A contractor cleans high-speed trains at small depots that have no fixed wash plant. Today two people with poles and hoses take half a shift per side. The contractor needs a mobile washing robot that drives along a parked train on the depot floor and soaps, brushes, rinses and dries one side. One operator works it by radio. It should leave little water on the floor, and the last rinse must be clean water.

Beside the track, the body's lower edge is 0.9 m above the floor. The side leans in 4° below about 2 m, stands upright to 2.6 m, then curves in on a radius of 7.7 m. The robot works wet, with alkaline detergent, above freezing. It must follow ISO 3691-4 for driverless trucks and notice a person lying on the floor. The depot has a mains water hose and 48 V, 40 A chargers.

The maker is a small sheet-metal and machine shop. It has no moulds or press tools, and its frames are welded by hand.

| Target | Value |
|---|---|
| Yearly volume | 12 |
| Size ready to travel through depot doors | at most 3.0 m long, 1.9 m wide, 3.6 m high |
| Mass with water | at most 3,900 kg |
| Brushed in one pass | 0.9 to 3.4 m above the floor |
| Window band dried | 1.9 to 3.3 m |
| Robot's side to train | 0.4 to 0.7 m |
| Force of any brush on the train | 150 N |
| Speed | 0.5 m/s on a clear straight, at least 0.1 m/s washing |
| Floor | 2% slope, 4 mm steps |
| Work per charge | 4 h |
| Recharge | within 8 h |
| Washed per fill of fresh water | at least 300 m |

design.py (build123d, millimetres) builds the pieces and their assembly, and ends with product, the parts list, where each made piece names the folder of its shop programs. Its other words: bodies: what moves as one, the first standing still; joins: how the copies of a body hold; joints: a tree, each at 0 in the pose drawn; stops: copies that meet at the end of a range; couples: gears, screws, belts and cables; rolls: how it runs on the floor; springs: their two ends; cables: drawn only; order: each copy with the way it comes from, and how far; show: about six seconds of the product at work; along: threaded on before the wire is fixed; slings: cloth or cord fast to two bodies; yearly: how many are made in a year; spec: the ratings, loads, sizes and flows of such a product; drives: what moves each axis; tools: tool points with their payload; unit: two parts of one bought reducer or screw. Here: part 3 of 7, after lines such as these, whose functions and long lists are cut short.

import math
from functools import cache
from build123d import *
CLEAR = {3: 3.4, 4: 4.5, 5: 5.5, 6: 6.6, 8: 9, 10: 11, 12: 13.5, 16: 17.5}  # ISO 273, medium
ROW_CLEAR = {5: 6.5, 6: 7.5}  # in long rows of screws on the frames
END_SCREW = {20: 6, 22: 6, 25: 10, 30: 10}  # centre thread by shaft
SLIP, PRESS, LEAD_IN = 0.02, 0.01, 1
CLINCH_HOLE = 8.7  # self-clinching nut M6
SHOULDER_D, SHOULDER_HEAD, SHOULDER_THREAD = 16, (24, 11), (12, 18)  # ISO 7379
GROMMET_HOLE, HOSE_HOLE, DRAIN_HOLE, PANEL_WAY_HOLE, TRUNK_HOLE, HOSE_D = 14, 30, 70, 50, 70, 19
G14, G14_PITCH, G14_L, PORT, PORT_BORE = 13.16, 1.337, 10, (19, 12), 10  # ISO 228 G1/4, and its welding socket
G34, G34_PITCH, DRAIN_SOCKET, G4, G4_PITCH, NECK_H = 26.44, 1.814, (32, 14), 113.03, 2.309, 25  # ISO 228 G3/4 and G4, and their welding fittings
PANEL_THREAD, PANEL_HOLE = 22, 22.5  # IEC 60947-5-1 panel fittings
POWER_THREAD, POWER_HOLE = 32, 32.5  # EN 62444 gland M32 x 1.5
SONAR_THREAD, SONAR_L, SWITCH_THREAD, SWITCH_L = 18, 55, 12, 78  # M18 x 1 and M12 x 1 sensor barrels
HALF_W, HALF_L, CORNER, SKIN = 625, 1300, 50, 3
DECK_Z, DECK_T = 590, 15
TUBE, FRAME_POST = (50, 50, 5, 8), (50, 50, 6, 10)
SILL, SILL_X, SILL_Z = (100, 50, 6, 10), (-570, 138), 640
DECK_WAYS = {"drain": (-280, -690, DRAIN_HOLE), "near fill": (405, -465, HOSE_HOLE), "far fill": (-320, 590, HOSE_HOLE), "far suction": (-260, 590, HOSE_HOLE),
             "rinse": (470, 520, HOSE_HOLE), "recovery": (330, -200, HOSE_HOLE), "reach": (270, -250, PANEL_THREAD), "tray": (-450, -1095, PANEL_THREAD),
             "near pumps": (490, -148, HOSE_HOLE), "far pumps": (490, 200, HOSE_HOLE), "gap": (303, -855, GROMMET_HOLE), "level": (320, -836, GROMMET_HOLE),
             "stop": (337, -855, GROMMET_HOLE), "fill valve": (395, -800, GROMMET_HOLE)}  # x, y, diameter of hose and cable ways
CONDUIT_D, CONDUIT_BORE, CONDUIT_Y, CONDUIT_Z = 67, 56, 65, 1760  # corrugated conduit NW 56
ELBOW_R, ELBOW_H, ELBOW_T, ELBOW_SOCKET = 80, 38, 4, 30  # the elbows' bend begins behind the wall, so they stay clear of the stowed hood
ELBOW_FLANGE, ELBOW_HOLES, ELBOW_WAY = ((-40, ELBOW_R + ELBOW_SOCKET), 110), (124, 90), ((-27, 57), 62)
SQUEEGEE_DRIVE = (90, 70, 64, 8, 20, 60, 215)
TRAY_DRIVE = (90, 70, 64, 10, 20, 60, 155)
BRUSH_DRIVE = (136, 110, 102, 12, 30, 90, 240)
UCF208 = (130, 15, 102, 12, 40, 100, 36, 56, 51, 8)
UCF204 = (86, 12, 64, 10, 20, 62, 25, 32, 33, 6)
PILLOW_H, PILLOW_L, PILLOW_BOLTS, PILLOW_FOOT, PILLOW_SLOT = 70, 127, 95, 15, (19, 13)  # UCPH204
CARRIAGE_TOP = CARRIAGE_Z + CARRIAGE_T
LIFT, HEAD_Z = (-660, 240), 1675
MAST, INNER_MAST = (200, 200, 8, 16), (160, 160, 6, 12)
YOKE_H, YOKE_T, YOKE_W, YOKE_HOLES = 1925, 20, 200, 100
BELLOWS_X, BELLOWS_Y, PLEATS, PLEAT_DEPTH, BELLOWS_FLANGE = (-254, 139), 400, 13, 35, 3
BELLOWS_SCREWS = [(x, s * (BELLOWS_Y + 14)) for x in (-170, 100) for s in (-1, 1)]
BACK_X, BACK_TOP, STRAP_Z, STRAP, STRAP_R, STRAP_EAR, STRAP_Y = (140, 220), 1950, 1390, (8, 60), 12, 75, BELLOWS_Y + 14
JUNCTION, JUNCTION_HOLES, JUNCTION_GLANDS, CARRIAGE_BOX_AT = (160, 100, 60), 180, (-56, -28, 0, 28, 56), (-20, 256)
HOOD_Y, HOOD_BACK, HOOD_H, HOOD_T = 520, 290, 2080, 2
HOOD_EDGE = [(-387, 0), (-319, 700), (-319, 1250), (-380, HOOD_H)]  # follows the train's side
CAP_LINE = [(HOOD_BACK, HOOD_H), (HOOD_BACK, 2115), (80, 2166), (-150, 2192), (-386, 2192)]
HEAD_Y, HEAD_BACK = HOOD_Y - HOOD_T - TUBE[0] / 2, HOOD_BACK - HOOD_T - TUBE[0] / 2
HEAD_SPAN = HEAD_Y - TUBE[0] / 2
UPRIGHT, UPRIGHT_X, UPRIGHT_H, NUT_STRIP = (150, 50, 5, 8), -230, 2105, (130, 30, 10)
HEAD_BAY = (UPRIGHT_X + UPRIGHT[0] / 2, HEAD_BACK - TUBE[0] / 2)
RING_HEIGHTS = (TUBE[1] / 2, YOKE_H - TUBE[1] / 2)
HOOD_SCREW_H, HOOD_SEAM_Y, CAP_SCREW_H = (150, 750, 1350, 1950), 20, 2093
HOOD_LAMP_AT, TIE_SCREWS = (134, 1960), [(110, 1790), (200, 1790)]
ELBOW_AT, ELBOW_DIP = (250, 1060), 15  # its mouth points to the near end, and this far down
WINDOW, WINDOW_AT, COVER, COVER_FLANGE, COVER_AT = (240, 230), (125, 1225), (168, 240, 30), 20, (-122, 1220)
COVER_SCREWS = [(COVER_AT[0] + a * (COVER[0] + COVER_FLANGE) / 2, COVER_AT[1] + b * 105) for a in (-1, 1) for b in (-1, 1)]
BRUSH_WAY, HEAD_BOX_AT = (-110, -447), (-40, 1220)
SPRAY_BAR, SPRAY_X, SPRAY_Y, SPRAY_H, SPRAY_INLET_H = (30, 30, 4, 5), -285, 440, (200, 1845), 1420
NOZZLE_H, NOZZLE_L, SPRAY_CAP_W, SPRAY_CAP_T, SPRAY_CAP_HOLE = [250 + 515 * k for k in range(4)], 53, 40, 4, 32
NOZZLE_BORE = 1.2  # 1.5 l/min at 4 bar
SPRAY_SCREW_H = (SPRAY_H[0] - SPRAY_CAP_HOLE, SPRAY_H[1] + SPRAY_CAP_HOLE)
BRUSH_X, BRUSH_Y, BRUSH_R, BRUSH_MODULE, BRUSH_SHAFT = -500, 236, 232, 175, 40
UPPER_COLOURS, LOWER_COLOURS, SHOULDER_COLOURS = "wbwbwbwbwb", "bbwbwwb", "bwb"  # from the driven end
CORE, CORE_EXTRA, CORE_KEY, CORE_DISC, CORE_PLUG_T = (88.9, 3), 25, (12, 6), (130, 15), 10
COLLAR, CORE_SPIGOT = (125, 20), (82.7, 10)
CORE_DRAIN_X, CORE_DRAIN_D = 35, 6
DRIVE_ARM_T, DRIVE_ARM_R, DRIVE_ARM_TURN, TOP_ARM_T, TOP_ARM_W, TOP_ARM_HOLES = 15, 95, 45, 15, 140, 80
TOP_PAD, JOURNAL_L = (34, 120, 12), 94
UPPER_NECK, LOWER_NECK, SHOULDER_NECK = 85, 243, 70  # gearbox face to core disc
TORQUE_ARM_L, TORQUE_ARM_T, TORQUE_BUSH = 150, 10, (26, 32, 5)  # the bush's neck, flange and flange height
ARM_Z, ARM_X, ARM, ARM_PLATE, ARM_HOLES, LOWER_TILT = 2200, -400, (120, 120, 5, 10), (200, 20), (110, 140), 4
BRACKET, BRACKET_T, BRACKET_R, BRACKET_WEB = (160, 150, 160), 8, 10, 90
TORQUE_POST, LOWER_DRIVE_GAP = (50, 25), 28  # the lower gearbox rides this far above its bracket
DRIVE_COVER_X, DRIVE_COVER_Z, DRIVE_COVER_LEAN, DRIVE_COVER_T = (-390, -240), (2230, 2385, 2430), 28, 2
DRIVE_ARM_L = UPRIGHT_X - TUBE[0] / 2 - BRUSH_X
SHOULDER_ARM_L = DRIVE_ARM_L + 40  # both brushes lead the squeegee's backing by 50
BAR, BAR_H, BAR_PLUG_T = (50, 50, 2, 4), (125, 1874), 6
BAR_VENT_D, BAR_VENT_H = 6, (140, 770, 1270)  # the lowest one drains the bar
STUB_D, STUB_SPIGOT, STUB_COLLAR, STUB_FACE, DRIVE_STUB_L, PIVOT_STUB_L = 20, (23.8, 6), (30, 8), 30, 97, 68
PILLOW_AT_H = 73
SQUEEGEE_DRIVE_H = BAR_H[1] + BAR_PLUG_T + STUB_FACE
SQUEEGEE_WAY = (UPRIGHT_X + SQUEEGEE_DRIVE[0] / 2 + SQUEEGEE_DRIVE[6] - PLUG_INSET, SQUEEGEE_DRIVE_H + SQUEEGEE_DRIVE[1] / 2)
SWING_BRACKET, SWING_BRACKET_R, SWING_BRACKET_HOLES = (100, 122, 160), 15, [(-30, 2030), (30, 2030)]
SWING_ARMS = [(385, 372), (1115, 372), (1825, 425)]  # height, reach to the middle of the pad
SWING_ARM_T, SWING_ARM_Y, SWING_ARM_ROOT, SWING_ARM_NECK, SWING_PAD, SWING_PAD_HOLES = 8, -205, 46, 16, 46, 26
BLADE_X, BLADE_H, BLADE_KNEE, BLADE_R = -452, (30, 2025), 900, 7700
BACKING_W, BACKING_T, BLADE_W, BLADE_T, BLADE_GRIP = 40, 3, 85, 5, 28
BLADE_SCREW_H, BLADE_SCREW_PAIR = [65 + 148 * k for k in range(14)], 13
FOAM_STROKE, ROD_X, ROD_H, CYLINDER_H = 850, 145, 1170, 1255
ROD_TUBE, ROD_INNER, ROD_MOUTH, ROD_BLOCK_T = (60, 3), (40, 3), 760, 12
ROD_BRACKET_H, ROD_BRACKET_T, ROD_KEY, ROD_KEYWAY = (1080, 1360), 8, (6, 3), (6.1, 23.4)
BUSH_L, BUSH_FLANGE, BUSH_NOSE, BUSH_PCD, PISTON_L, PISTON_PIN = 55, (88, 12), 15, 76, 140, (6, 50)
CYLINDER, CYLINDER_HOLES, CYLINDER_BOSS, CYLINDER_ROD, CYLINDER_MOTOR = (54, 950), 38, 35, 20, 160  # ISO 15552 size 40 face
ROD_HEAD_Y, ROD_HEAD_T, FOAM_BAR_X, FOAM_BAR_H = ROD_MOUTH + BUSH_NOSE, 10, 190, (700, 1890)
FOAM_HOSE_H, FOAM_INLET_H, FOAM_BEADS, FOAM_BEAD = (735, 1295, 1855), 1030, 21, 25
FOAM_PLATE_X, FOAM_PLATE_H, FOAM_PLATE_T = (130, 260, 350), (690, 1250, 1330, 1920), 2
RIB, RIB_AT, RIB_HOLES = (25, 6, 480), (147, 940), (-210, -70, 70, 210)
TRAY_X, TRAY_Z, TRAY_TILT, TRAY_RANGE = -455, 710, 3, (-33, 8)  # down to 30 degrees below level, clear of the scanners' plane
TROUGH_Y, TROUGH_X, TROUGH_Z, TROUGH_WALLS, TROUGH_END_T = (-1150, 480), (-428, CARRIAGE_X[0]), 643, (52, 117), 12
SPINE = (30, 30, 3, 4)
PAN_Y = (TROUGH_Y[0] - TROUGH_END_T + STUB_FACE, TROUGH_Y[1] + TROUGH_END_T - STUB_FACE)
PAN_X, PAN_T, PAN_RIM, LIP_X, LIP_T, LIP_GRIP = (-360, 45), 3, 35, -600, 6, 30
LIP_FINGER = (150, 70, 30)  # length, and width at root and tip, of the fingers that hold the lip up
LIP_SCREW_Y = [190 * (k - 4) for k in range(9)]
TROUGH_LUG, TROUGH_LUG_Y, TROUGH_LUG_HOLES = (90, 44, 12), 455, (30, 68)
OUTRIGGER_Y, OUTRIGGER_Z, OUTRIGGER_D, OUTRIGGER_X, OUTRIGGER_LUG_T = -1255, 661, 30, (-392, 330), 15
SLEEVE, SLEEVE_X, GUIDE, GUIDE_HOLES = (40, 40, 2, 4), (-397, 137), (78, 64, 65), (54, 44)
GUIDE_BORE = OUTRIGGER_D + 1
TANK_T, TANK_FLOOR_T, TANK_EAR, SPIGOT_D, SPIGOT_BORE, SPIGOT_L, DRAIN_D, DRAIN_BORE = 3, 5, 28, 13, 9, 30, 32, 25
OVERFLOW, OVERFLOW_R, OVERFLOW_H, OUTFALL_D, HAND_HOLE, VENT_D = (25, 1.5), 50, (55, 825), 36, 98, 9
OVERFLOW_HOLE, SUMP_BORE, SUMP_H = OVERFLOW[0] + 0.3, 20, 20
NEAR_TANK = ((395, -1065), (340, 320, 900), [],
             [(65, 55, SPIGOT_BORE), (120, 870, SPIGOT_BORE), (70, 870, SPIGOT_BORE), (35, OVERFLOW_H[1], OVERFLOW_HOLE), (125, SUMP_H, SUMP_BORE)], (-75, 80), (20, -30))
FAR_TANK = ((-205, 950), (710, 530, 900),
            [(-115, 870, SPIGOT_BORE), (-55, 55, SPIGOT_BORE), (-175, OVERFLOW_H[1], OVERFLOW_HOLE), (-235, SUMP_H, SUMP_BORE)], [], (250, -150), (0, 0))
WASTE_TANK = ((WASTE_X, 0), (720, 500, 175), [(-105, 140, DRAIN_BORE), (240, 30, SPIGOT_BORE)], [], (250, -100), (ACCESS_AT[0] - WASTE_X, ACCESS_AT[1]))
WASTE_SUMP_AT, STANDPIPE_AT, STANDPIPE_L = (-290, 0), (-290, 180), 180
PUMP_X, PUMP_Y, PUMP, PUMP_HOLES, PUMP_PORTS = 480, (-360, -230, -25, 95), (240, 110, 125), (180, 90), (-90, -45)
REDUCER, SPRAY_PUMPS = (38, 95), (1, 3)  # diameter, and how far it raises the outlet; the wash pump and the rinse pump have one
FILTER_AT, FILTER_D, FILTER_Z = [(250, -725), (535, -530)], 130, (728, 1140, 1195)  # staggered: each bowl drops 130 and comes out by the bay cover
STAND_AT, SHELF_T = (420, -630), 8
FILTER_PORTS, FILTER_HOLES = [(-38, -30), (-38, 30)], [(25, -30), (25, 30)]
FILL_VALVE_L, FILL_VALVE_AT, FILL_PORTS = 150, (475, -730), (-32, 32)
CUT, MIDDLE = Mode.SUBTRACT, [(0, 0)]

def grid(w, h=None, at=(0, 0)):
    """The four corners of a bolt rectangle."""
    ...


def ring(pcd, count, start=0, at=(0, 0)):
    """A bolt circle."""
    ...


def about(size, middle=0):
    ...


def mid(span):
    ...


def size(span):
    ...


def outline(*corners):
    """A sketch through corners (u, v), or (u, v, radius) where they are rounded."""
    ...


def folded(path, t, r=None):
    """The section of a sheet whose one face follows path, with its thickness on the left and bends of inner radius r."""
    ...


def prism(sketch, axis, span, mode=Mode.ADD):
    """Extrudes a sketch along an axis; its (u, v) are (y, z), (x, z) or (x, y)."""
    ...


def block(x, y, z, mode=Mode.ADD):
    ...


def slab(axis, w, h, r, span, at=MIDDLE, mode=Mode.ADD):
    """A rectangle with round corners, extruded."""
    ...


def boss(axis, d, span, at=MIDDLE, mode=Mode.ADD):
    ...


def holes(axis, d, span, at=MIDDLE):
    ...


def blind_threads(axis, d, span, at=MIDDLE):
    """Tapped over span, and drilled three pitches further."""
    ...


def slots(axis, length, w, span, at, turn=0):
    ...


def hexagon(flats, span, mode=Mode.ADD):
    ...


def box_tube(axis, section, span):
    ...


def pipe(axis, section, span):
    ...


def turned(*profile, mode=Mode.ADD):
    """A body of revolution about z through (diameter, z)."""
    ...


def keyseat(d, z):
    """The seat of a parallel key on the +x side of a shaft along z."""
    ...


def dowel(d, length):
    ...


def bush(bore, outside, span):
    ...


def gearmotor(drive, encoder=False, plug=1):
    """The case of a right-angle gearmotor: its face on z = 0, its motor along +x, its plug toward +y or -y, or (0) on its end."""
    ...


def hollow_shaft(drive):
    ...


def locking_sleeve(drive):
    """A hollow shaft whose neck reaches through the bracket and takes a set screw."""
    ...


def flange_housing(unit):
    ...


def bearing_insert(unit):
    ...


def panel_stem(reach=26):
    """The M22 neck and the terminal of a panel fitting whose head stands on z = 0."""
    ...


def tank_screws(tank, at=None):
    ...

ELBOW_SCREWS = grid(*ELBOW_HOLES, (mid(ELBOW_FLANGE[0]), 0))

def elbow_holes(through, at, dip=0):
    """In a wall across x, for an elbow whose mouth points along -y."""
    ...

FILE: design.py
@cache
def make_cover_strap():
    with BuildPart() as part:
        prism(folded([(-STRAP_EAR, -STRAP_Y), (STRAP[0], -STRAP_Y), (STRAP[0], STRAP_Y), (-STRAP_EAR, STRAP_Y)], STRAP[0], STRAP_R), "z", about(STRAP[1]))
    return part.part


@cache
def make_bellows():
    """A three-sided cover, open toward the mast cover."""
    (x0, x1), t = BELLOWS_X, BELLOWS_FLANGE
    high = HEAD_Z - SKIN - CARRIAGE_TOP

    def rim(inset, w, lip=0):
        x, y = x0 + inset, BELLOWS_Y - inset
        return outline((x1, y + lip), (x, y + lip), (x, -y - lip), (x1, -y - lip), (x1, w - y), (x + w, w - y), (x + w, y - w), (x1, y - w))

    with BuildPart() as part:
        folds = [Pos(0, 0, t + (high - 2 * t) * k / (2 * PLEATS)) * rim(PLEAT_DEPTH * (1 - k % 2), 2.5) for k in range(2 * PLEATS + 1)]
        loft([fold.face() for fold in folds], ruled=True)
        for span in ((0, t), (high - t, high)):
            prism(rim(0, PLEAT_DEPTH + 4, 25), "z", span)
            holes("z", CLEAR[6], span, BELLOWS_SCREWS)
    return part.part


# ---------------------------------------------------------------- head frame
ROD_BRACKET_MID = (mid(HEAD_BAY), mid(ROD_BRACKET_H))
TOP_ARM_SCREWS = [(UPRIGHT_X, -BRUSH_Y + s * TOP_ARM_HOLES / 2) for s in (-1, 1)]
PILLOW_SCREWS = [(s * PILLOW_BOLTS / 2, PILLOW_AT_H) for s in (-1, 1)]
HEAD_BOX_SCREWS = [(HEAD_BOX_AT[0] + s * JUNCTION_HOLES / 2, HEAD_BOX_AT[1]) for s in (-1, 1)]
FAR_SIDE_SCREWS = [(UPRIGHT_X, h) for h in (HOOD_SCREW_H[0], HOOD_SCREW_H[-1])]
SERVICE_WAY = (-98, COVER_AT[1])


def upright(inward):
    t = UPRIGHT[1]
    box_tube("z", UPRIGHT, (0, UPRIGHT_H))
    holes("y", 5, (0, inward * t), [(SPRAY_X - UPRIGHT_X, h) for h in SPRAY_SCREW_H])
    holes("y", 5, (0, -inward * t), [(0, CAP_SCREW_H)])


@cache
def make_near_upright():
    with BuildPart() as part:
        upright(1)
        holes("y", CLEAR[10], (-UPRIGHT[1], 0), PILLOW_SCREWS + SWING_BRACKET_HOLES)
    return part.part


@cache
def make_nut_strip():
    """Welded inside the near upright, behind the pillow block and behind the swing bracket."""
    w, h, t = NUT_STRIP
    with BuildPart() as part:
        slab("z", w, h, 3, (0, t))
        holes("z", 10, (0, t), [(x, 0) for x, _ in PILLOW_SCREWS + SWING_BRACKET_HOLES])
    return part.part


@cache
def make_far_upright():
    with BuildPart() as part:
        upright(-1)
        holes("y", 5, (0, UPRIGHT[1]), [(x - UPRIGHT_X, h) for x, h in COVER_SCREWS + FAR_SIDE_SCREWS if x < HEAD_BAY[0]])
    return part.part


@cache
def make_back_post():
    with BuildPart() as part:
        box_tube("z", TUBE, (0, UPRIGHT_H))
        holes("x", 5, (0, TUBE[0]), [(0, h) for h in (*HOOD_SCREW_H, CAP_SCREW_H)])
    return part.part


@cache
def make_side_rail():
    with BuildPart() as part:
        box_tube("x", TUBE, about(size(HEAD_BAY)))
    return part.part


@cache
def make_front_rail():
    with BuildPart() as part:
        box_tube("y", TUBE, about(2 * HEAD_SPAN))
    return part.part


@cache
def make_top_pad():
    w, l, t = TOP_PAD
    with BuildPart() as part:
        slab("z", w, l, 3, (0, t))
        holes("z", 10, (0, t), [(0, y + BRUSH_Y) for _, y in TOP_ARM_SCREWS])
    return part.part


@cache
def make_back_rail():
    with BuildPart() as part:
        box_tube("y", TUBE, about(2 * HEAD_SPAN))
        holes("x", 5, (0, TUBE[0]), [(-HOOD_SEAM_Y, 0), (HOOD_SEAM_Y, 0)])
    return part.part


@cache
def make_yoke():
    span = (UPRIGHT_X - TUBE[0] / 2 + 12, HEAD_BACK + TUBE[0] / 2 - 12)
    with BuildPart() as part:
        slab("z", size(span), YOKE_W, 8, (0, YOKE_T), [(mid(span), 0)])
        holes("z", CLEAR[12], (0, YOKE_T), grid(YOKE_HOLES))
    return part.part


@cache
def make_bellows_plate():
    x0, x1, y, through = BELLOWS_X[0] - 6, HEAD_BACK + 15, HEAD_Y + 15, (-SKIN, 0)
    gap = (BACK_X[0] - 6, BACK_X[1] + STRAP[0] + 4)
    half = [(gap[1], STRAP_Y + 5, 3), (gap[0], STRAP_Y + 5, 3), (gap[0], 190, 10), (-125, 190, 20)]
    with BuildPart() as part:
        slab("z", x1 - x0, 2 * y, 5, through, [((x0 + x1) / 2, 0)])
        prism(outline(*half, *[(u, -v, r) for u, v, r in half[::-1]]), "z", through, CUT)
        holes("z", CLINCH_HOLE, through, BELLOWS_SCREWS)
        holes("z", POWER_HOLE, through, [BRUSH_WAY])
    return part.part


def rod_bracket():
    shift = lambda x, h: (x - ROD_BRACKET_MID[0], h - ROD_BRACKET_MID[1])
    block(about(size(HEAD_BAY)), (0, ROD_BRACKET_T), about(size(ROD_BRACKET_H)))
    holes("y", ROD_TUBE[0] + 0.3, (0, ROD_BRACKET_T), [shift(ROD_X, ROD_H)])
    return shift


@cache
def make_near_rod_bracket():
    with BuildPart() as part:
        shift = rod_bracket()
        slab("y", CYLINDER[0] + 2, CYLINDER[0] + 2, 4, (0, ROD_BRACKET_T), [shift(ROD_X, CYLINDER_H)], CUT)
        holes("y", 6, (0, ROD_BRACKET_T), [shift(*p) for p in HEAD_BOX_SCREWS])
    return part.part


@cache
def make_far_rod_bracket():
    through = (0, ROD_BRACKET_T)
    with BuildPart() as part:
        shift = rod_bracket()
        slab("y", CYLINDER[0] + 0.6, CYLINDER[0] + 0.6, 4, through, [shift(ROD_X, CYLINDER_H)], CUT)
        slab("y", 70, 180, 10, through, [shift(*SERVICE_WAY), shift(55, WINDOW_AT[1])], CUT)
        holes("y", 5, through, [shift(x, h) for x, h in COVER_SCREWS if x > HEAD_BAY[0]])
    return part.part


def drive_arm(reach):
    """On the axis of the brush that stands on it."""
    r = DRIVE_ARM_R
    prism(outline((reach, -r), (reach, r), (-r, r, r - 5), (-r, -r, r - 5)), "z", (0, DRIVE_ARM_T))
    holes("z", 60, (0, DRIVE_ARM_T))


@cache
def make_drive_arm():
    with BuildPart() as part:
        drive_arm(DRIVE_ARM_L)
        holes("z", 12, (0, DRIVE_ARM_T), [*grid(UCF208[2]), (TORQUE_ARM_L, 0)])
    return part.part


@cache
def make_shoulder_arm():
    with BuildPart() as part:
        drive_arm(SHOULDER_ARM_L)
        holes("z", CLEAR[12], (0, DRIVE_ARM_T), ring(UCF208[2] * math.sqrt(2), 4, 45 - DRIVE_ARM_TURN))
    return part.part


@cache
def make_torque_arm():
    """The upper and the lower brush run in two bearings each, so the gearbox rides on the shaft and only this keeps it from turning."""
    r, tip, through = DRIVE_ARM_R + 5, TORQUE_ARM_L + 25, (0, TORQUE_ARM_T)
    with BuildPart() as part:
        prism(outline((-r, 0, 15), (0, -r, 15), (r - 25, -25, 15), (tip, -25, 20), (tip, 25, 20), (r - 25, 25, 15), (0, r, 15)), "z", through)
        holes("z", 60, through)
        holes("z", 12, through, ring(BRUSH_DRIVE[2] * math.sqrt(2), 4, 45 - DRIVE_ARM_TURN))
        holes("z", TORQUE_BUSH[0], through, [(TORQUE_ARM_L, 0)])
    return part.part


@cache
def make_torque_bush():
    (neck, flange, high), t = TORQUE_BUSH, TORQUE_ARM_T
    with BuildPart() as part:
        turned((SHOULDER_D, -high), (flange, -high), (flange, 0), (neck, 0), (neck, t), (neck + 1.6, t), (neck - 2, t + high), (SHOULDER_D, t + high))
    return part.part


@cache
def make_arm_gusset():
    with BuildPart() as part:
        prism(outline((0, 0), (0, 27), (-15, 27), (-130, 6), (-130, 0)), "y", about(8))
    return part.part


@cache
def make_top_arm():
    """On the upper brush's axis."""
    span, through = (-TOP_ARM_W / 2, UPRIGHT_X + TUBE[0] / 2 - BRUSH_X), (0, TOP_ARM_T)
    with BuildPart() as part:
        slab("z", size(span), TOP_ARM_W, 15, through, [(mid(span), 0)])
        holes("z", 60, through)
        holes("z", 12, through, grid(UCF208[2]))
        holes("z", CLEAR[10], through, [(x - BRUSH_X, y + BRUSH_Y) for x, y in TOP_ARM_SCREWS])
    return part.part


# ---------------------------------------------------------------- hood
def hood_half(side):
    """One side of the hood and half of its back; side is -1 for the near half."""
    y, far = side * HOOD_Y, HOOD_EDGE[0][0] - 10
    path = [(HOOD_BACK, side * 0.5), (HOOD_BACK, y), (far, y)]
    prism(folded(path[::side], HOOD_T), "z", (0, HOOD_H))
    with BuildSketch() as opening:
        with BuildLine():
            TangentArc(HOOD_EDGE[1], HOOD_EDGE[0], tangent=(0, -1))
            Line(HOOD_EDGE[1], HOOD_EDGE[2])
            TangentArc(HOOD_EDGE[2], HOOD_EDGE[3], tangent=(0, 1))
            Polyline(HOOD_EDGE[3], (far, HOOD_H), (far, 0), HOOD_EDGE[0])
        make_face()
    prism(opening.sketch, "y", (0, y), CUT)
    holes("x", ROW_CLEAR[5], (0, HOOD_BACK), hood_screws(side))
    holes("y", PANEL_HOLE, (0, y), [HOOD_LAMP_AT])

def hood_screws(side):
    return [(side * HEAD_Y, h) for h in HOOD_SCREW_H] + [(side * HOOD_SEAM_Y, h) for h in RING_HEIGHTS]


@cache
def make_near_hood():
    with BuildPart() as part:
        hood_half(-1)
        holes("y", CLEAR[10], (-HOOD_Y, 0), [(UPRIGHT_X + x, h) for x, h in PILLOW_SCREWS + SWING_BRACKET_HOLES])
        holes("y", GROMMET_HOLE, (-HOOD_Y, 0), [SQUEEGEE_WAY])
        holes("y", CLEAR[5], (-HOOD_Y, 0), TIE_SCREWS)
    return part.part


@cache
def make_far_hood():
    with BuildPart() as part:
        hood_half(1)
        slab("y", *WINDOW, 20, (0, HOOD_Y), [WINDOW_AT], CUT)
        slab("y", 70, 180, 10, (0, HOOD_Y), [SERVICE_WAY], CUT)
        holes("y", CLEAR[5], (0, HOOD_Y), COVER_SCREWS)
        holes("y", ROW_CLEAR[5], (0, HOOD_Y), FAR_SIDE_SCREWS)
        elbow_holes((0, HOOD_BACK), ELBOW_AT, ELBOW_DIP)
    return part.part


@cache
def make_hood_roof():
    with BuildPart() as part:
        prism(folded([(x, h - HOOD_H) for x, h in CAP_LINE], HOOD_T), "y", about(2 * (HOOD_Y - HOOD_T)))
        holes("x", CLEAR[5], (HOOD_BACK - HOOD_T, HOOD_BACK), [(s * HEAD_Y, CAP_SCREW_H - HOOD_H) for s in (-1, 1)])
    return part.part


@cache
def make_hood_gable():
    with BuildPart() as part:
        prism(outline(*[(x, h - HOOD_H) for x, h in (*CAP_LINE, HOOD_EDGE[3])]), "y", about(HOOD_T))
        holes("y", CLEAR[5], about(HOOD_T), [(UPRIGHT_X, CAP_SCREW_H - HOOD_H)])
    return part.part


@cache
def make_service_cover():
    (w, h, depth), flange = COVER, COVER[0] / 2 + COVER_FLANGE
    half = [(-flange, 0), (SKIN - w / 2, 0), (SKIN - w / 2, depth - SKIN)]
    with BuildPart() as part:
        prism(folded([*half, *[(-x, y) for x, y in half[::-1]]], SKIN), "z", about(h))
        holes("y", CLEAR[5], (0, SKIN), [(x - COVER_AT[0], z - COVER_AT[1]) for x, z in COVER_SCREWS])
    return part.part


@cache
def make_service_cover_end():
    w, depth = COVER[0] / 2, COVER[2]
    with BuildPart() as part:
        prism(outline((-w, 0), (w, 0), (w, depth, 2 * SKIN), (-w, depth, 2 * SKIN)), "z", about(SKIN))
    return part.part


@cache
def make_red_lamp():
    with BuildPart() as part:
        with BuildSketch(Plane.XZ):
            with BuildLine():
                Polyline((0, 36), (0, 0), (42, 0), (42, 10))
                ThreePointArc((42, 10), (24, 29), (0, 36))
            make_face()
        revolve(axis=Axis.Z)
        panel_stem(20)
    return part.part


make_white_lamp = make_red_lamp


@cache
def make_conduit_elbow():
    """Its flange lies on z = 0, and its mouth points along +x."""
    (flange, w), sunk, socket = ELBOW_FLANGE, ELBOW_H - ELBOW_R, (ELBOW_R, ELBOW_R + ELBOW_SOCKET)
    bend = Axis((ELBOW_R, 0, sunk), (0, 1, 0))
    with BuildPart() as part:
        with BuildSketch(Plane.XY.offset(sunk)):
            Circle(CONDUIT_BORE / 2 + ELBOW_T)
        revolve(axis=bend, revolution_arc=90)
        split(bisect_by=Plane.XY, keep=Keep.TOP)
        slab("z", size(flange), w, 12, (0, ELBOW_T), [(mid(flange), 0)])
        boss("x", CONDUIT_D + 2 * ELBOW_T, (socket[0] - ELBOW_T, socket[1]), [(0, ELBOW_H)])
        with BuildSketch(Plane.XY.offset(sunk)):
            Circle(CONDUIT_BORE / 2)
        revolve(axis=bend, revolution_arc=90, mode=CUT)
        holes("x", CONDUIT_D + 0.5, socket, [(0, ELBOW_H)])
        holes("z", CLEAR[6], (0, ELBOW_T), ELBOW_SCREWS)
    return part.part


# ---------------------------------------------------------------- spray bars
@cache
def make_spray_bar():
    with BuildPart() as part:
        box_tube("z", SPRAY_BAR, (0, size(SPRAY_H)))
        holes("x", PORT_BORE, (-SPRAY_BAR[0], 0), [(0, h - SPRAY_H[0]) for h in NOZZLE_H])
        holes("x", SPIGOT_BORE, (0, SPRAY_BAR[0]), [(0, SPRAY_INLET_H - SPRAY_H[0])])
    return part.part


@cache
def make_spray_cap():
    """It closes the bar's end at z = 0 and is screwed to the upright at +y."""
    w, wall = SPRAY_CAP_W, HEAD_SPAN - SPRAY_Y
    with BuildPart() as part:
        prism(folded([(-w / 2, 0), (wall, 0), (wall, SPRAY_CAP_HOLE + 12)], SPRAY_CAP_T), "x", about(w))
        holes("y", CLEAR[5], (0, wall), [(0, SPRAY_CAP_HOLE)])
    return part.part


def hose_tail(d, bore):
    l = SPIGOT_L
    with BuildPart() as part:
        turned((bore, 0), (d + 6, 0), (d + 6, 8), (d - 1, 8), (d - 1, l - 10), (d + 0.5, l - 10), (d - 1.5, l), (bore, l))
    return part.part


@cache
def make_spigot():
    return hose_tail(SPIGOT_D, SPIGOT_BORE)


@cache
def make_drain_spigot():
    return hose_tail(DRAIN_D, DRAIN_BORE)


@cache
def make_port_socket():
    return bush(G14, PORT[0], (0, PORT[1]))


@cache
def make_spray_nozzle():
    with BuildPart() as part:
        turned((0, -G14_L), (G14, -G14_L), (G14, 0), (13, 0), (13, NOZZLE_L - 10), (9, NOZZLE_L), (0, NOZZLE_L))
        hexagon(17, (0, 8))
        holes("z", 6, (-G14_L, NOZZLE_L - 2))
        holes("z", NOZZLE_BORE, (0, NOZZLE_L))
    return part.part


# ---------------------------------------------------------------- brushes; +z runs from the gearbox's face into the gearbox
def core_length(colours):
    return len(colours) * BRUSH_MODULE + CORE_EXTRA


@cache
def make_blue_brush_module():
    rows, tufts, root = 4, 18, 105
    with BuildPart() as tuft:
        for reach, back, droop, w, h in ((root - 12, 0, 0, 26, 36), (BRUSH_R - 45, 16, 2, 22, 38), (BRUSH_R - 4, 34, 10, 8, 12)):
            with BuildSketch(Plane.YZ.offset(reach)):
                with Locations((back, droop)):
                    Rectangle(w, h)
        loft(ruled=True)
    with BuildPart() as part:
        boss("z", 2 * root, (0, BRUSH_MODULE))
        with Locations(*[Rot(0, 0, 360 / tufts * (k + 0.42 * row)) * Pos(0, 0, BRUSH_MODULE * (row + 0.5) / rows) for row in range(rows) for k in range(tufts)]):
            add(tuft.part)
        holes("z", CORE[0] + 0.6, (0, BRUSH_MODULE))
        block((0, CORE[0] / 2 + CORE_KEY[1] + 1), about(CORE_KEY[0] + 0.5), (0, BRUSH_MODULE), CUT)
    return part.part


make_white_brush_module = make_blue_brush_module


def core_tube(colours):
    with BuildPart() as part:
        pipe("z", CORE, (0, core_length(colours)))
    return part.part


def core_key(colours):
    with BuildPart() as part:
        block((0, CORE_KEY[1]), about(CORE_KEY[0]), (0, len(colours) * BRUSH_MODULE - 2))
    return part.part


def brush_shaft(neck):
    seat, d, end, start, c = BRUSH_SHAFT - SLIP, BRUSH_DRIVE[4] - SLIP, BRUSH_DRIVE[1] - 1, -neck - CORE_DISC[1] - CORE_SPIGOT[1], LEAD_IN
    with BuildPart() as part:
        turned((0, start), (seat - 2 * c, start), (seat, start + c), (seat, -c), (seat - 2 * c, 0), (d, 0), (d, end - c), (d - 2 * c, end), (0, end))
        keyseat(BRUSH_DRIVE[4], BRUSH_DRIVE[1] / 2)
        blind_threads("z", END_SCREW[BRUSH_DRIVE[4]], (end, end - 22))
    return part.part


@cache
def make_upper_core():
    return core_tube(UPPER_COLOURS)


@cache
def make_lower_core():
    return core_tube(LOWER_COLOURS)


@cache
def make_shoulder_core():
    return core_tube(SHOULDER_COLOURS)


@cache
def make_upper_core_key():
    return core_key(UPPER_COLOURS)


@cache
def make_lower_core_key():
    return core_key(LOWER_COLOURS)


@cache
def make_shoulder_core_key():
    return core_key(SHOULDER_COLOURS)


@cache
def make_upper_brush_shaft():
    return brush_shaft(UPPER_NECK)


@cache
def make_shoulder_brush_shaft():
    return brush_shaft(SHOULDER_NECK)


@cache
def make_lower_brush_shaft():
    return brush_shaft(LOWER_NECK)


def core_end(d, t):
    """Its spigot centres it in the core's tube, and its bore is turned in the same chucking."""
    (spigot, length), c = CORE_SPIGOT, LEAD_IN
    with BuildPart() as part:
        turned((BRUSH_SHAFT, -t), (d, -t), (d, 0), (spigot, 0), (spigot, length - c), (spigot - 2 * c, length), (BRUSH_SHAFT, length))
    return part.part


@cache
def make_core_disc():
    """The hole beside its bore drains a standing core, and vents a closed one while it is welded."""
    with BuildPart() as part:
        add(core_end(*CORE_DISC))
        holes("z", CORE_DRAIN_D, (-CORE_DISC[1], CORE_SPIGOT[1]), [(CORE_DRAIN_X, 0)])
    return part.part


@cache
def make_core_plug():
    return core_end(CORE[0] - 1.9, CORE_PLUG_T)


@cache
def make_top_journal():
    d, length, c = BRUSH_SHAFT - SLIP, JOURNAL_L, LEAD_IN
    with BuildPart() as part:
        turned((0, 0), (d - 2 * c, 0), (d, c), (d, length - c), (d - 2 * c, length), (0, length))
    return part.part


@cache
def make_brush_collar():
    d, t = COLLAR
    with BuildPart() as part:
        pipe("z", (d, (d - CORE[0] - 0.6) / 2), (0, t))
        holes("x", 8, about(d), [(0, t / 2)])
    return part.part


@cache
def make_brush_bearing():
    return flange_housing(UCF208)


@cache
def make_brush_bearing_insert():
    return bearing_insert(UCF208)


@cache
def make_brush_gearmotor():
    return gearmotor(BRUSH_DRIVE, plug=0)


@cache
def make_brush_drive_sleeve():
    return hollow_shaft(BRUSH_DRIVE)


@cache
def make_arm_plate():
    span, (h, t) = (-MAST[0] / 2 + 10, BRUSH_Y + ARM[0] / 2 + 15), ARM_PLATE
    with BuildPart() as part:
        slab("x", size(span), h, 10, (-t, 0), [(mid(span), 0)])
        holes("x", CLEAR[8], (-t, 0), grid(*ARM_HOLES))
    return part.part


@cache
def make_brush_arm():
    """Its outer end, at the origin, is mitred to the lower brush's lean."""
    with BuildPart() as part:
        box_tube("x", ARM, (-20, -MAST[0] / 2 - ARM_PLATE[1] - ARM_X))
        split(bisect_by=Plane.YZ.rotated((0, LOWER_TILT, 0)), keep=Keep.TOP)
    return part.part


@cache
def make_brush_bracket():
    reach, w, h = BRACKET
    nose = BRACKET_WEB - reach
    with BuildPart() as part:
        prism(folded([(nose, 0), (BRACKET_WEB, 0), (BRACKET_WEB, h), (nose, h)], BRACKET_T, BRACKET_R), "y", about(w))
        holes("z", 60, (0, h))
        holes("z", CLEAR[12], (0, h), grid(UCF208[2]))
    return part.part


@cache
def make_torque_post():
    """The lower torque arm's bush sits on z = 0; its foot is cut to the brush arm's top."""
    (w, t), tilt = TORQUE_POST, math.radians(LOWER_TILT)
    top = BRACKET[2] / 2 + LOWER_DRIVE_GAP - TORQUE_ARM_T - TORQUE_BUSH[2]
    foot = lambda x: (x, ARM[1] / 2 / math.cos(tilt) + (x + TORQUE_ARM_L - BRACKET_WEB) * math.tan(tilt) - top)
    with BuildPart() as part:
        prism(outline(foot(-w / 2), foot(w / 2), (w / 2, 0, 5), (-w / 2, 0, 5)), "y", about(t))
        blind_threads("z", SHOULDER_THREAD[0], (0, -SHOULDER_THREAD[1] - 3))
    return part.part


@cache
def make_drive_cover():
    """It keeps the far spray bar's jets off the lower brush's drive."""
    foot, knee, top = DRIVE_COVER_Z
    with BuildPart() as part:
        prism(folded([(-DRIVE_COVER_LEAN, top - foot), (0, knee - foot), (0, 0)], DRIVE_COVER_T), "x", about(size(DRIVE_COVER_X)))
    return part.part


# ---------------------------------------------------------------- squeegee, about its axis
def stub(length):
    (spigot, depth), (collar, high), d, c = STUB_SPIGOT, STUB_COLLAR, STUB_D - SLIP, LEAD_IN
    turned((0, -depth), (spigot - c, -depth), (spigot, c / 2 - depth), (spigot, 0), (collar, 0), (collar, high), (d, high), (d, length - c), (d - 2 * c, length), (0, length))


@cache
def make_drive_stub():
    with BuildPart() as part:
        stub(DRIVE_STUB_L)
        keyseat(STUB_D, STUB_FACE + SQUEEGEE_DRIVE[1] / 2)
    return part.part


@cache
def make_pivot_stub():
    with BuildPart() as part:
        stub(PIVOT_STUB_L)
    return part.part


@cache
def make_squeegee_bar():
    with BuildPart() as part:
        box_tube("z", BAR, (0, size(BAR_H)))
        holes("y", BAR_VENT_D, (-BAR[1], 0), [(0, h - BAR_H[0]) for h in BAR_VENT_H])
    return part.part


@cache
def make_bar_plug():
    with BuildPart() as part:
        slab("z", BAR[0], BAR[1], BAR[3], (0, BAR_PLUG_T))
        holes("z", STUB_SPIGOT[0] + 0.3, (0, BAR_PLUG_T))
    return part.part


def swing_arm(reach):
    half, root, neck, pad = BAR[0] / 2, SWING_ARM_ROOT / 2, SWING_ARM_NECK / 2, SWING_PAD / 2
    knee, wrist = -half - 10, 2.2 * pad - reach
    edge = [(half, root), (knee - 20, root), (wrist + 20, neck), (pad - reach + 8, neck), (pad - reach, pad), (-pad - reach, pad)]
    with BuildPart() as part:
        prism(folded([(half, -half), (knee, -half), (wrist, SWING_ARM_Y), (-pad - reach, SWING_ARM_Y)], SWING_ARM_T, 1.5 * SWING_ARM_T), "z", about(SWING_PAD))
        prism(outline(*edge, *[(x, -z) for x, z in edge[::-1]]), "y", (2 * SWING_ARM_Y, 0), Mode.INTERSECT)
        holes("y", CLEAR[5], (2 * SWING_ARM_Y, 0), grid(SWING_PAD_HOLES, at=(-reach, 0)))
    return part.part


@cache
def make_squeegee_arm():
    return swing_arm(SWING_ARMS[0][1])


@cache
def make_squeegee_top_arm():
    return swing_arm(SWING_ARMS[2][1])


def blade_line(h, offset=0):
    """The backing's outer edge: upright to the knee, and then leaning in with the train's shoulder."""
    return BLADE_X - BLADE_R + math.sqrt((BLADE_R + offset) ** 2 - max(h - BLADE_KNEE, 0) ** 2), h


def blade_strip(outer, inner):
    with BuildSketch() as sketch:
        with BuildLine():
            for offset in (outer, inner):
                Line(blade_line(BLADE_H[0], offset), blade_line(BLADE_KNEE, offset))
                TangentArc(blade_line(BLADE_KNEE, offset), blade_line(BLADE_H[1], offset), tangent=(0, 1))
            for h in BLADE_H:
                Line(blade_line(h, outer), blade_line(h, inner))
        make_face()
    return sketch.sketch


BLADE_SCREWS = [blade_line(h, offset) for h in BLADE_SCREW_H for offset in about(BLADE_SCREW_PAIR, BLADE_GRIP / 2)]
PAD_SCREWS = [p for h, reach in SWING_ARMS for p in grid(SWING_PAD_HOLES, at=(-reach, h))]


@cache
def make_blade_backing():
    through, pad = (0, BACKING_T), SWING_PAD / 2 + 4
    with BuildPart() as part:
        prism(blade_strip(0, BACKING_W), "y", through)
        for h, reach in SWING_ARMS:
            low, high = blade_line(h - 170, BACKING_W - 6), blade_line(h + 170, BACKING_W - 6)
            prism(outline(low, (*blade_line(h - 60, BACKING_W + 10), 60), (pad - reach, h - pad, 12), (pad - reach, h + pad, 12),
                          (*blade_line(h + 60, BACKING_W + 10), 60), high, blade_line(h, 10)), "y", through)
        holes("y", CLEAR[5], through, BLADE_SCREWS + PAD_SCREWS)
    return part.part


@cache
def make_blade():
    with BuildPart() as part:
        prism(blade_strip(-BLADE_W, BLADE_GRIP), "y", (0, BLADE_T))
        holes("y", CLEAR[5], (0, BLADE_T), BLADE_SCREWS)
    return part.part


@cache
def make_blade_clamp():
    with BuildPart() as part:
        prism(blade_strip(0, BLADE_GRIP), "y", (0, BACKING_T))
        holes("y", CLEAR[5], (0, BACKING_T), BLADE_SCREWS)
    return part.part


@cache
def make_swing_bracket():
    """On the squeegee's axis, with the gearbox's face at z = 0."""
    w, reach, h = SWING_BRACKET
    with BuildPart() as part:
        prism(folded([(PILLOW_H - reach, -BRACKET_T), (PILLOW_H, -BRACKET_T), (PILLOW_H, h - BRACKET_T)], BRACKET_T, SWING_BRACKET_R), "x", about(w))
        holes("z", 36, (-BRACKET_T, 0))
        holes("z", 8, (-BRACKET_T, 0), grid(SQUEEGEE_DRIVE[2]))
        holes("y", CLEAR[10], (0, PILLOW_H), [(x, z - SQUEEGEE_DRIVE_H) for x, z in SWING_BRACKET_HOLES])
    return part.part


@cache
def make_pillow_block():
    hub, high, race = UCF204[5:8]
    with BuildPart() as part:
        boss("z", hub + 4, (0, high))
        prism(outline((-22, 0), (22, 0), (32, PILLOW_H), (-32, PILLOW_H)), "z", (3, high - 3))
        slab("y", PILLOW_L, 40, 8, (PILLOW_H - PILLOW_FOOT, PILLOW_H), [(0, high / 2)])
        holes("z", race + 0.1, (0, high))
        slots("y", *PILLOW_SLOT, (PILLOW_H - PILLOW_FOOT, PILLOW_H), [(x, high / 2) for x, _ in PILLOW_SCREWS])
    return part.part


@cache
def make_pillow_insert():
    return bearing_insert(UCF204)


@cache
def make_squeegee_gearmotor():
    return gearmotor(SQUEEGEE_DRIVE, encoder=True)


@cache
def make_squeegee_drive_sleeve():
    return locking_sleeve(SQUEEGEE_DRIVE)


# ---------------------------------------------------------------- foam rod; +z runs along it, and y points up
ROD_BORE = ROD_TUBE[0] - 2 * ROD_TUBE[1]
CYLINDER_AT = (0, CYLINDER_H - ROD_H)
ROD_TAIL = ROD_MOUTH - BUSH_L - FOAM_STROKE - PISTON_L
BUSH_SCREWS, PIN_HOLE = ring(BUSH_PCD, 4, 45), PISTON_PIN[0] + 0.1
RIB_SCREWS = [(RIB_AT[0], RIB_AT[1] + z) for z in RIB_HOLES]


@cache
def make_rod_tube():
    with BuildPart() as part:
        pipe("z", ROD_TUBE, (0, ROD_MOUTH + HOOD_Y - HOOD_T))
    return part.part


@cache
def make_rod_block():
    through = (-ROD_BLOCK_T, 0)
    with BuildPart() as part:
        slab("z", BUSH_FLANGE[0], 165, 6, through, [(0, 37)])
        holes("z", ROD_TUBE[0] + 0.3, through)
        holes("z", CLEAR[5], through, BUSH_SCREWS)
        holes("z", CYLINDER_BOSS + 0.5, through, [CYLINDER_AT])
        holes("z", CLEAR[6], through, grid(CYLINDER_HOLES, at=CYLINDER_AT))
    return part.part


@cache
def make_rod_bush():
    (flange, t), bore, outside = BUSH_FLANGE, ROD_INNER[0] + 0.3, ROD_BORE - 0.3
    with BuildPart() as part:
        turned((bore, -BUSH_L), (outside - 2, -BUSH_L), (outside, 1 - BUSH_L), (outside, 0), (flange, 0), (flange, t), (outside, t), (outside, BUSH_NOSE), (bore, BUSH_NOSE))
        holes("z", 5, (0, t), BUSH_SCREWS)
        block((0, ROD_KEYWAY[1]), about(ROD_KEYWAY[0]), (-BUSH_L, BUSH_NOSE), CUT)
    return part.part


@cache
def make_rod_key():
    """It runs in the bush's keyway and keeps the foam bar upright; its welds are dressed flush."""
    with BuildPart() as part:
        block((0, ROD_KEY[1]), about(ROD_KEY[0]), (0, ROD_HEAD_Y - ROD_TAIL - PISTON_L - 2))
    return part.part


@cache
def make_rod_piston():
    bore, outside = ROD_INNER[0] + 0.2, ROD_BORE - 0.4
    with BuildPart() as part:
        turned((bore, 0), (outside - 2, 0), (outside, 1), (outside, PISTON_L), (bore, PISTON_L))
        holes("x", PIN_HOLE, about(outside), [(0, PISTON_L / 2)])
    return part.part


@cache
def make_piston_pin():
    """The rod tube's bore keeps it in."""
    return dowel(*PISTON_PIN)


@cache
def make_foam_rod():
    with BuildPart() as part:
        pipe("z", ROD_INNER, (0, ROD_HEAD_Y - ROD_TAIL))
        holes("x", PIN_HOLE, about(ROD_INNER[0]), [(0, PISTON_L / 2)])
    return part.part


@cache
def make_rod_head():
    x = ROD_X - FOAM_BAR_X
    with BuildPart() as part:
        slab("z", 55 - x, 140, 8, (0, ROD_HEAD_T), [((x + 5) / 2, 38)])
        holes("z", CLEAR[10], (0, ROD_HEAD_T), [CYLINDER_AT])
    return part.part


@cache
def make_foam_cylinder():
    side, length = CYLINDER
    with BuildPart() as part:
        slab("z", side, side, 6, (-length, 0))
        boss("z", side - 4, (-length - CYLINDER_MOTOR, -length))
        boss("z", 20, (-length - CYLINDER_MOTOR - 12, -length))
        boss("z", CYLINDER_BOSS, (0, ROD_BLOCK_T))
        holes("z", CYLINDER_ROD + 0.1, (20 - length, ROD_BLOCK_T))
        holes("z", 6, (-16, 0), grid(CYLINDER_HOLES))
    return part.part


@cache
def make_foam_cylinder_rod():
    end = ROD_BLOCK_T + BUSH_NOSE
    with BuildPart() as part:
        boss("z", CYLINDER_ROD, (25 - CYLINDER[1], end))
        holes("z", 10, (end - 22, end))
    return part.part


@cache
def make_foam_bar():
    with BuildPart() as part:
        box_tube("z", SPRAY_BAR, (0, size(FOAM_BAR_H)))
        holes("x", PORT_BORE, (-SPRAY_BAR[0], 0), [(0, h - FOAM_BAR_H[0]) for h in FOAM_HOSE_H])
        holes("x", SPIGOT_BORE, (-SPRAY_BAR[0], 0), [(0, FOAM_INLET_H - FOAM_BAR_H[0])])
    return part.part


@cache
def make_foam_bar_cap():
    with BuildPart() as part:
        slab("z", SPRAY_BAR[0], SPRAY_BAR[1], SPRAY_BAR[3], (0, SPRAY_CAP_T))
    return part.part


@cache
def make_foam_plate():
    """From the foot of its edge toward the train."""
    (_, narrow, wide), (_, waist, shoulder, top) = [[v - span[0] for v in span] for span in (FOAM_PLATE_X, FOAM_PLATE_H)]
    through = (0, FOAM_PLATE_T)
    with BuildPart() as part:
        prism(outline((0, 0, 10), (narrow - 25, 0, 10), (narrow, 35, 10), (narrow, waist, 40), (wide, shoulder, 40), (wide, top, 30), (0, top, 10)), "y", through)
        rows = [(25, 90 + 130 * k) for k in range(4)] + [(105, 90 + 130 * k) for k in range(5)] + [(65, 155 + 130 * k) for k in range(4)]
        rows += [(x, z) for x in (35, 110, 185) for z in (720, top - 110, top - 240)]
        slots("y", 100, 8, through, rows, 90)
        holes("y", CLEAR[6], through, RIB_SCREWS)
        holes("y", 20, through, [(ROD_X - FOAM_PLATE_X[0], CYLINDER_H - FOAM_PLATE_H[0])])  # way for the key
    return part.part


@cache
def make_plate_rib():
    w, t, length = RIB
    with BuildPart() as part:
        block(about(w), (-t, 0), about(length))
        holes("y", 6, (-t, 0), [(0, z) for z in RIB_HOLES])
    return part.part


@cache
def make_jointed_hose():
    beads = [p for k in range(FOAM_BEADS) for z in [10 + FOAM_BEAD * k] for p in ((17, z), (25, z + 6), (25, z + 14), (17, z + 21))]
    end = 10 + FOAM_BEAD * FOAM_BEADS
    with BuildPart() as part:
        turned((7, -G14_L), (G14, -G14_L), (G14, 0), (22, 0), (22, 8), *beads, (17, end), (G14, end), (G14, end + 8), (7, end + 8))
    return part.part


@cache
def make_foam_nozzle():
    with BuildPart() as part:
        turned((G14, 0), (22, 0), (25, 8), (22, 20), (10, 46), (6, 46), (7, 10), (G14, 10))
    return part.part


# ---------------------------------------------------------------- tray
DRAIN_AT = (DECK_WAYS["drain"][1], TROUGH_Z + 25)
LIP_SCREWS = [(PAN_X[0] + LIP_GRIP / 2, y) for y in LIP_SCREW_Y]


@cache
def make_trough():
    w = size(TROUGH_X)
    with BuildPart() as part:
        prism(folded([(-w, TROUGH_WALLS[0]), (-w, 0), (0, 0), (0, TROUGH_WALLS[1])], SKIN), "y", about(size(TROUGH_Y)))
        holes("x", DRAIN_BORE, (-SKIN, 0), [(DRAIN_AT[0] - mid(TROUGH_Y), DRAIN_AT[1] - TROUGH_Z)])
    return part.part


@cache
def make_trough_end():
    """On the tray's axis; the tray's stub drops into its slot."""
    x1, z0, top, through = TROUGH_X[1] - TRAY_X, TROUGH_Z - TRAY_Z, TROUGH_Z + TROUGH_WALLS[1] - TRAY_Z, about(TROUGH_END_T)
    with BuildPart() as part:
        prism(outline((-50, z0, 10), (x1, z0), (x1, top), (-50, top, 10)), "y", through)
        slots("y", 120, 36, through, [(0, 42)], 90)
        holes("y", TRAY_DRIVE[3], through, grid(TRAY_DRIVE[2]))
    return part.part


@cache
def make_trough_lug():
    l, w, t = TROUGH_LUG
    with BuildPart() as part:
        prism(outline((0, -w / 2), (l, -w / 2, 8), (l, w / 2, 8), (0, w / 2)), "z", (0, t))
        holes("z", CLEAR[8], (0, t), [(x, 0) for x in TROUGH_LUG_HOLES])
    return part.part


@cache
def make_outrigger_lug():
    reach, low = TROUGH_Y[0] - TROUGH_END_T - OUTRIGGER_Y, TROUGH_Z - OUTRIGGER_Z
    with BuildPart() as part:
        prism(outline((-22, low, 8), (reach, low), (reach, 60), (-22, 22, 8)), "x", (-OUTRIGGER_LUG_T, 0))
    return part.part


@cache
def make_outrigger():
    with BuildPart() as part:
        boss("x", OUTRIGGER_D, (0, size(OUTRIGGER_X)))
    return part.part


@cache
def make_outrigger_sleeve():
    with BuildPart() as part:
        box_tube("x", SLEEVE, (0, size(SLEEVE_X)))
    return part.part


@cache
def make_outrigger_guide():
    l, w, h = GUIDE
    with BuildPart() as part:
        block(about(l), about(w), (0, h))
        holes("x", GUIDE_BORE, about(l), [(0, OUTRIGGER_Z - SILL_Z)])
        holes("z", CLEAR[6], (0, h), grid(*GUIDE_HOLES))
    return part.part


@cache
def make_tray_spine():
    with BuildPart() as part:
        box_tube("y", SPINE, about(size(PAN_Y)))
    return part.part


@cache
def make_tray_pan():
    y = size(PAN_Y) / 2
    with BuildPart() as part:
        prism(folded([(-y, PAN_RIM), (-y, 0), (y, 0), (y, PAN_RIM)], PAN_T), "x", PAN_X)
        holes("z", CLEAR[5], (0, PAN_T), LIP_SCREWS)
    return part.part


@cache
def make_tray_lip():
    with BuildPart() as part:
        block((LIP_X, PAN_X[0] + LIP_GRIP), about(size(PAN_Y)), (-LIP_T, 0))
        holes("z", CLEAR[5], (-LIP_T, 0), LIP_SCREWS)
    return part.part


@cache
def make_lip_clamp():
    (length, root, tip), edge = LIP_FINGER, -LIP_GRIP / 2
    with BuildPart() as part:
        block(about(LIP_GRIP), about(size(PAN_Y)), (-SKIN, 0))
        for y in LIP_SCREW_Y:
            prism(outline((edge, y - root / 2), (edge, y + root / 2), (edge - length, y + tip / 2, 10), (edge - length, y - tip / 2, 10)), "z", (-SKIN, 0))
        holes("z", CLEAR[5], (-SKIN, 0), [(0, y) for y in LIP_SCREW_Y])
    return part.part


@cache
def make_lip_kerb():
    with BuildPart() as part:
        prism(outline((0, 0), (0, PAN_RIM), (LIP_X - PAN_X[0] + 15, PAN_RIM), (LIP_X - PAN_X[0], 0)), "y", about(LIP_T))
    return part.part


@cache
def make_tray_bearing():
    return flange_housing(UCF204)


@cache
def make_tray_bearing_insert():
    return bearing_insert(UCF204)


@cache
def make_tray_gearmotor():
    return gearmotor(TRAY_DRIVE, encoder=True, plug=-1)


@cache
def make_tray_drive_sleeve():
    return locking_sleeve(TRAY_DRIVE)


# ---------------------------------------------------------------- tanks: two folded walls between a floor and a lid
def tank_wall(tank, far):
    w, l, h = tank[1]
    side = 1 if far else -1
    with BuildPart() as part:
        prism(folded([(side * (w / 2 - TANK_T), side * l / 2), (-side * w / 2, side * l / 2), (-side * w / 2, -side * l / 2)], TANK_T), "z", (0, h))
        for x, z, bore in tank[2 + far]:
            holes("y", bore, (0, side * l), [(x, z)])
    return part.part


def tank_floor(tank, *outlets):
    w, l, _ = tank[1]
    with BuildPart() as part:
        slab("z", w + 8, l + 2 * TANK_EAR, 8, (0, TANK_FLOOR_T))
        holes("z", CLEAR[8], (0, TANK_FLOOR_T), tank_screws(tank, (0, 0)))
        for d, at in outlets:
            holes("z", d, (0, TANK_FLOOR_T), [at])
    return part.part


def tank_lid(tank):
    w, l, _ = tank[1]
    with BuildPart() as part:
        slab("z", w, l, 2 * TANK_T, (0, TANK_T))
        holes("z", SONAR_THREAD, (0, TANK_T), [tank[4]])
        holes("z", VENT_D, (0, TANK_T), [(tank[4][0], -tank[4][1])])
        holes("z", HAND_HOLE, (0, TANK_T), [tank[5]])
    return part.part


@cache
def make_tank_neck():
    return bush(HAND_HOLE, G4, (0, NECK_H))


@cache
def make_tank_cap():
    """Its gasket lies on the neck's rim, at z = 0."""
    with BuildPart() as part:
        turned((G4, -18), (G4 + 11, -18), (G4 + 11, 4), (G4 + 7, 6), (0, 6), (0, 0), (G4, 0))
        slab("z", 90, 12, 4, (6, 14))
    return part.part


@cache
def make_overflow_pipe():
    """It passes the tank's wall along z and turns down, along -y. It carries twice what the inlet brings."""
    (d, t), r = OVERFLOW, OVERFLOW_R
    with BuildPart() as part:
        with BuildLine(Plane.YZ):
            FilletPolyline((0, -2 * d), (0, r), (-size(OVERFLOW_H), r), radius=r)
        with BuildSketch(Plane.XY.offset(-2 * d)):
            Circle(d / 2)
            Circle(d / 2 - t, mode=CUT)
        sweep()
    return part.part


@cache
def make_standpipe():
    with BuildPart() as part:
        pipe("z", OVERFLOW, (0, STANDPIPE_L))
    return part.part


@cache
def make_drain_socket():
    return bush(G34, DRAIN_SOCKET[0], (0, DRAIN_SOCKET[1]))


@cache
def make_drain_valve():
    with BuildPart() as part:
        turned((0, -12), (G34, -12), (G34, 0), (32, 0), (32, 48), (24, 48), (24, 70), (26, 70), (23, 80), (0, 80))
        hexagon(32, (0, 12))
        boss("y", 12, (0, 26), [(0, 30)])
        slab("y", 50, 12, 4, (26, 38), [(0, 30)])
        holes("z", SUMP_BORE - 2, (-12, 20))
        holes("z", SUMP_BORE - 2, (40, 80))
    return part.part


@cache
def make_near_tank_front():
    return tank_wall(NEAR_TANK, False)


@cache
def make_near_tank_back():
    return tank_wall(NEAR_TANK, True)


@cache
def make_near_tank_floor():
    return tank_floor(NEAR_TANK)


@cache
def make_near_tank_lid():
    return tank_lid(NEAR_TANK)


@cache
def make_far_tank_front():
    return tank_wall(FAR_TANK, False)


@cache
def make_far_tank_back():
    return tank_wall(FAR_TANK, True)


@cache
def make_far_tank_floor():
    return tank_floor(FAR_TANK)


@cache
def make_far_tank_lid():
    return tank_lid(FAR_TANK)


@cache
def make_waste_tank_front():
    return tank_wall(WASTE_TANK, False)


@cache
def make_waste_tank_back():
    return tank_wall(WASTE_TANK, True)


@cache
def make_waste_tank_floor():
    return tank_floor(WASTE_TANK, (SUMP_BORE, WASTE_SUMP_AT), (OVERFLOW_HOLE, STANDPIPE_AT))

@cache
def make_waste_tank_lid():
    return tank_lid(WASTE_TANK)


# ---------------------------------------------------------------- pumps, filters and valves
FILTER_SCREWS = [(x + s * u, y + v) for s, (x, y) in zip((1, -1), FILTER_AT) for u, v in FILTER_HOLES]
FILL_VALVE_SCREWS = [(FILL_VALVE_AT[0], y) for y in about(FILL_VALVE_L - 24, FILL_VALVE_AT[1])]


def pump(motor):
    l, w, h = PUMP
    with BuildPart() as part:
        slab("z", l - 30, w, 10, (0, 6))
        block((-30, 60), about(36), (6, 40))
        boss("x", motor, (-25, l / 2 - 15), [(0, 55)])
        slab("x", 74, 88, 14, (8 - l / 2, -25), [(0, 58)])
        boss("z", SPIGOT_D, (90, h), [(x, 0) for x in PUMP_PORTS])
        holes("z", SPIGOT_BORE, (h - 15, h), [(x, 0) for x in PUMP_PORTS])
        boss("z", 18, (55, h - 15), [(70, 0)])
        holes("z", CLEAR[6], (0, 6), grid(*PUMP_HOLES))
    return part.part


@cache
def make_pump():
    return pump(72)


@cache
def make_spray_pump():
    """A pressure reducer stands on its outlet, with a hose tail on top."""
    (d, rise), outlet = REDUCER, [(PUMP_PORTS[1], 0)]
    tip = PUMP[2] + rise
    with BuildPart() as part:
        add(pump(72))
        boss("z", d, (PUMP[2] - 15, tip - 25), outlet)
        boss("z", SPIGOT_D, (tip - 25, tip), outlet)
        holes("z", SPIGOT_BORE, (tip - 15, tip), outlet)
    return part.part


@cache
def make_dosing_pump():
    return pump(48)


@cache
def make_filter_stand():
    with BuildPart() as part:
        box_tube("z", TUBE, (0, FILTER_Z[2] - DECK_Z))
    return part.part


@cache
def make_filter_shelf():
    """An arm for each filter to hang from, and one for the fill valve to stand on."""
    (x0, y0), (x1, y1), (x, y), arm, through = *FILTER_AT, STAND_AT, 45, (0, SHELF_T)
    (left, right), tip = about(50, FILL_VALVE_AT[0]), FILL_VALVE_AT[1] - FILL_VALVE_L / 2
    with BuildPart() as part:
        prism(outline((x0, y0 - arm, 8), (left, y0 - arm, 8), (left, tip, 8), (right, tip, 8), (right, y, 8), (x1, y1 - arm, 8), (x1, y1 + arm, 8),
                      (x1 - arm, y1 + arm, 8), (x - arm, y + arm, 8), (x0, y0 + arm, 8)), "z", through)
        holes("z", CLEAR[6], through, FILTER_SCREWS)
        holes("z", 5, through, FILL_VALVE_SCREWS)
    return part.part


@cache
def make_filter():
    """It hangs from z = 0."""
    low, neck = FILTER_Z[0] - FILTER_Z[2], FILTER_Z[1] - FILTER_Z[2]
    with BuildPart() as part:
        turned((0, low), (FILTER_D - 50, low), (FILTER_D - 26, low + 18), (FILTER_D - 14, neck - 40), (FILTER_D, neck - 40), (FILTER_D, neck), (FILTER_D - 16, neck), (FILTER_D - 16, 0), (0, 0))
        with PolarLocations(FILTER_D / 2 - 9, 8), Locations((0, 0, neck - 150)):
            Box(10, 6, 230)
        boss("z", SPIGOT_D, (0, SPIGOT_L), FILTER_PORTS)
        holes("z", 6, (-14, 0), FILTER_HOLES)
    return part.part


def vessel_foot(reach):
    slab("z", 50, 2 * reach + 56, 8, (0, 5))
    holes("z", CLEAR[6], (0, 5), [(0, -reach - 16), (0, reach + 16)])
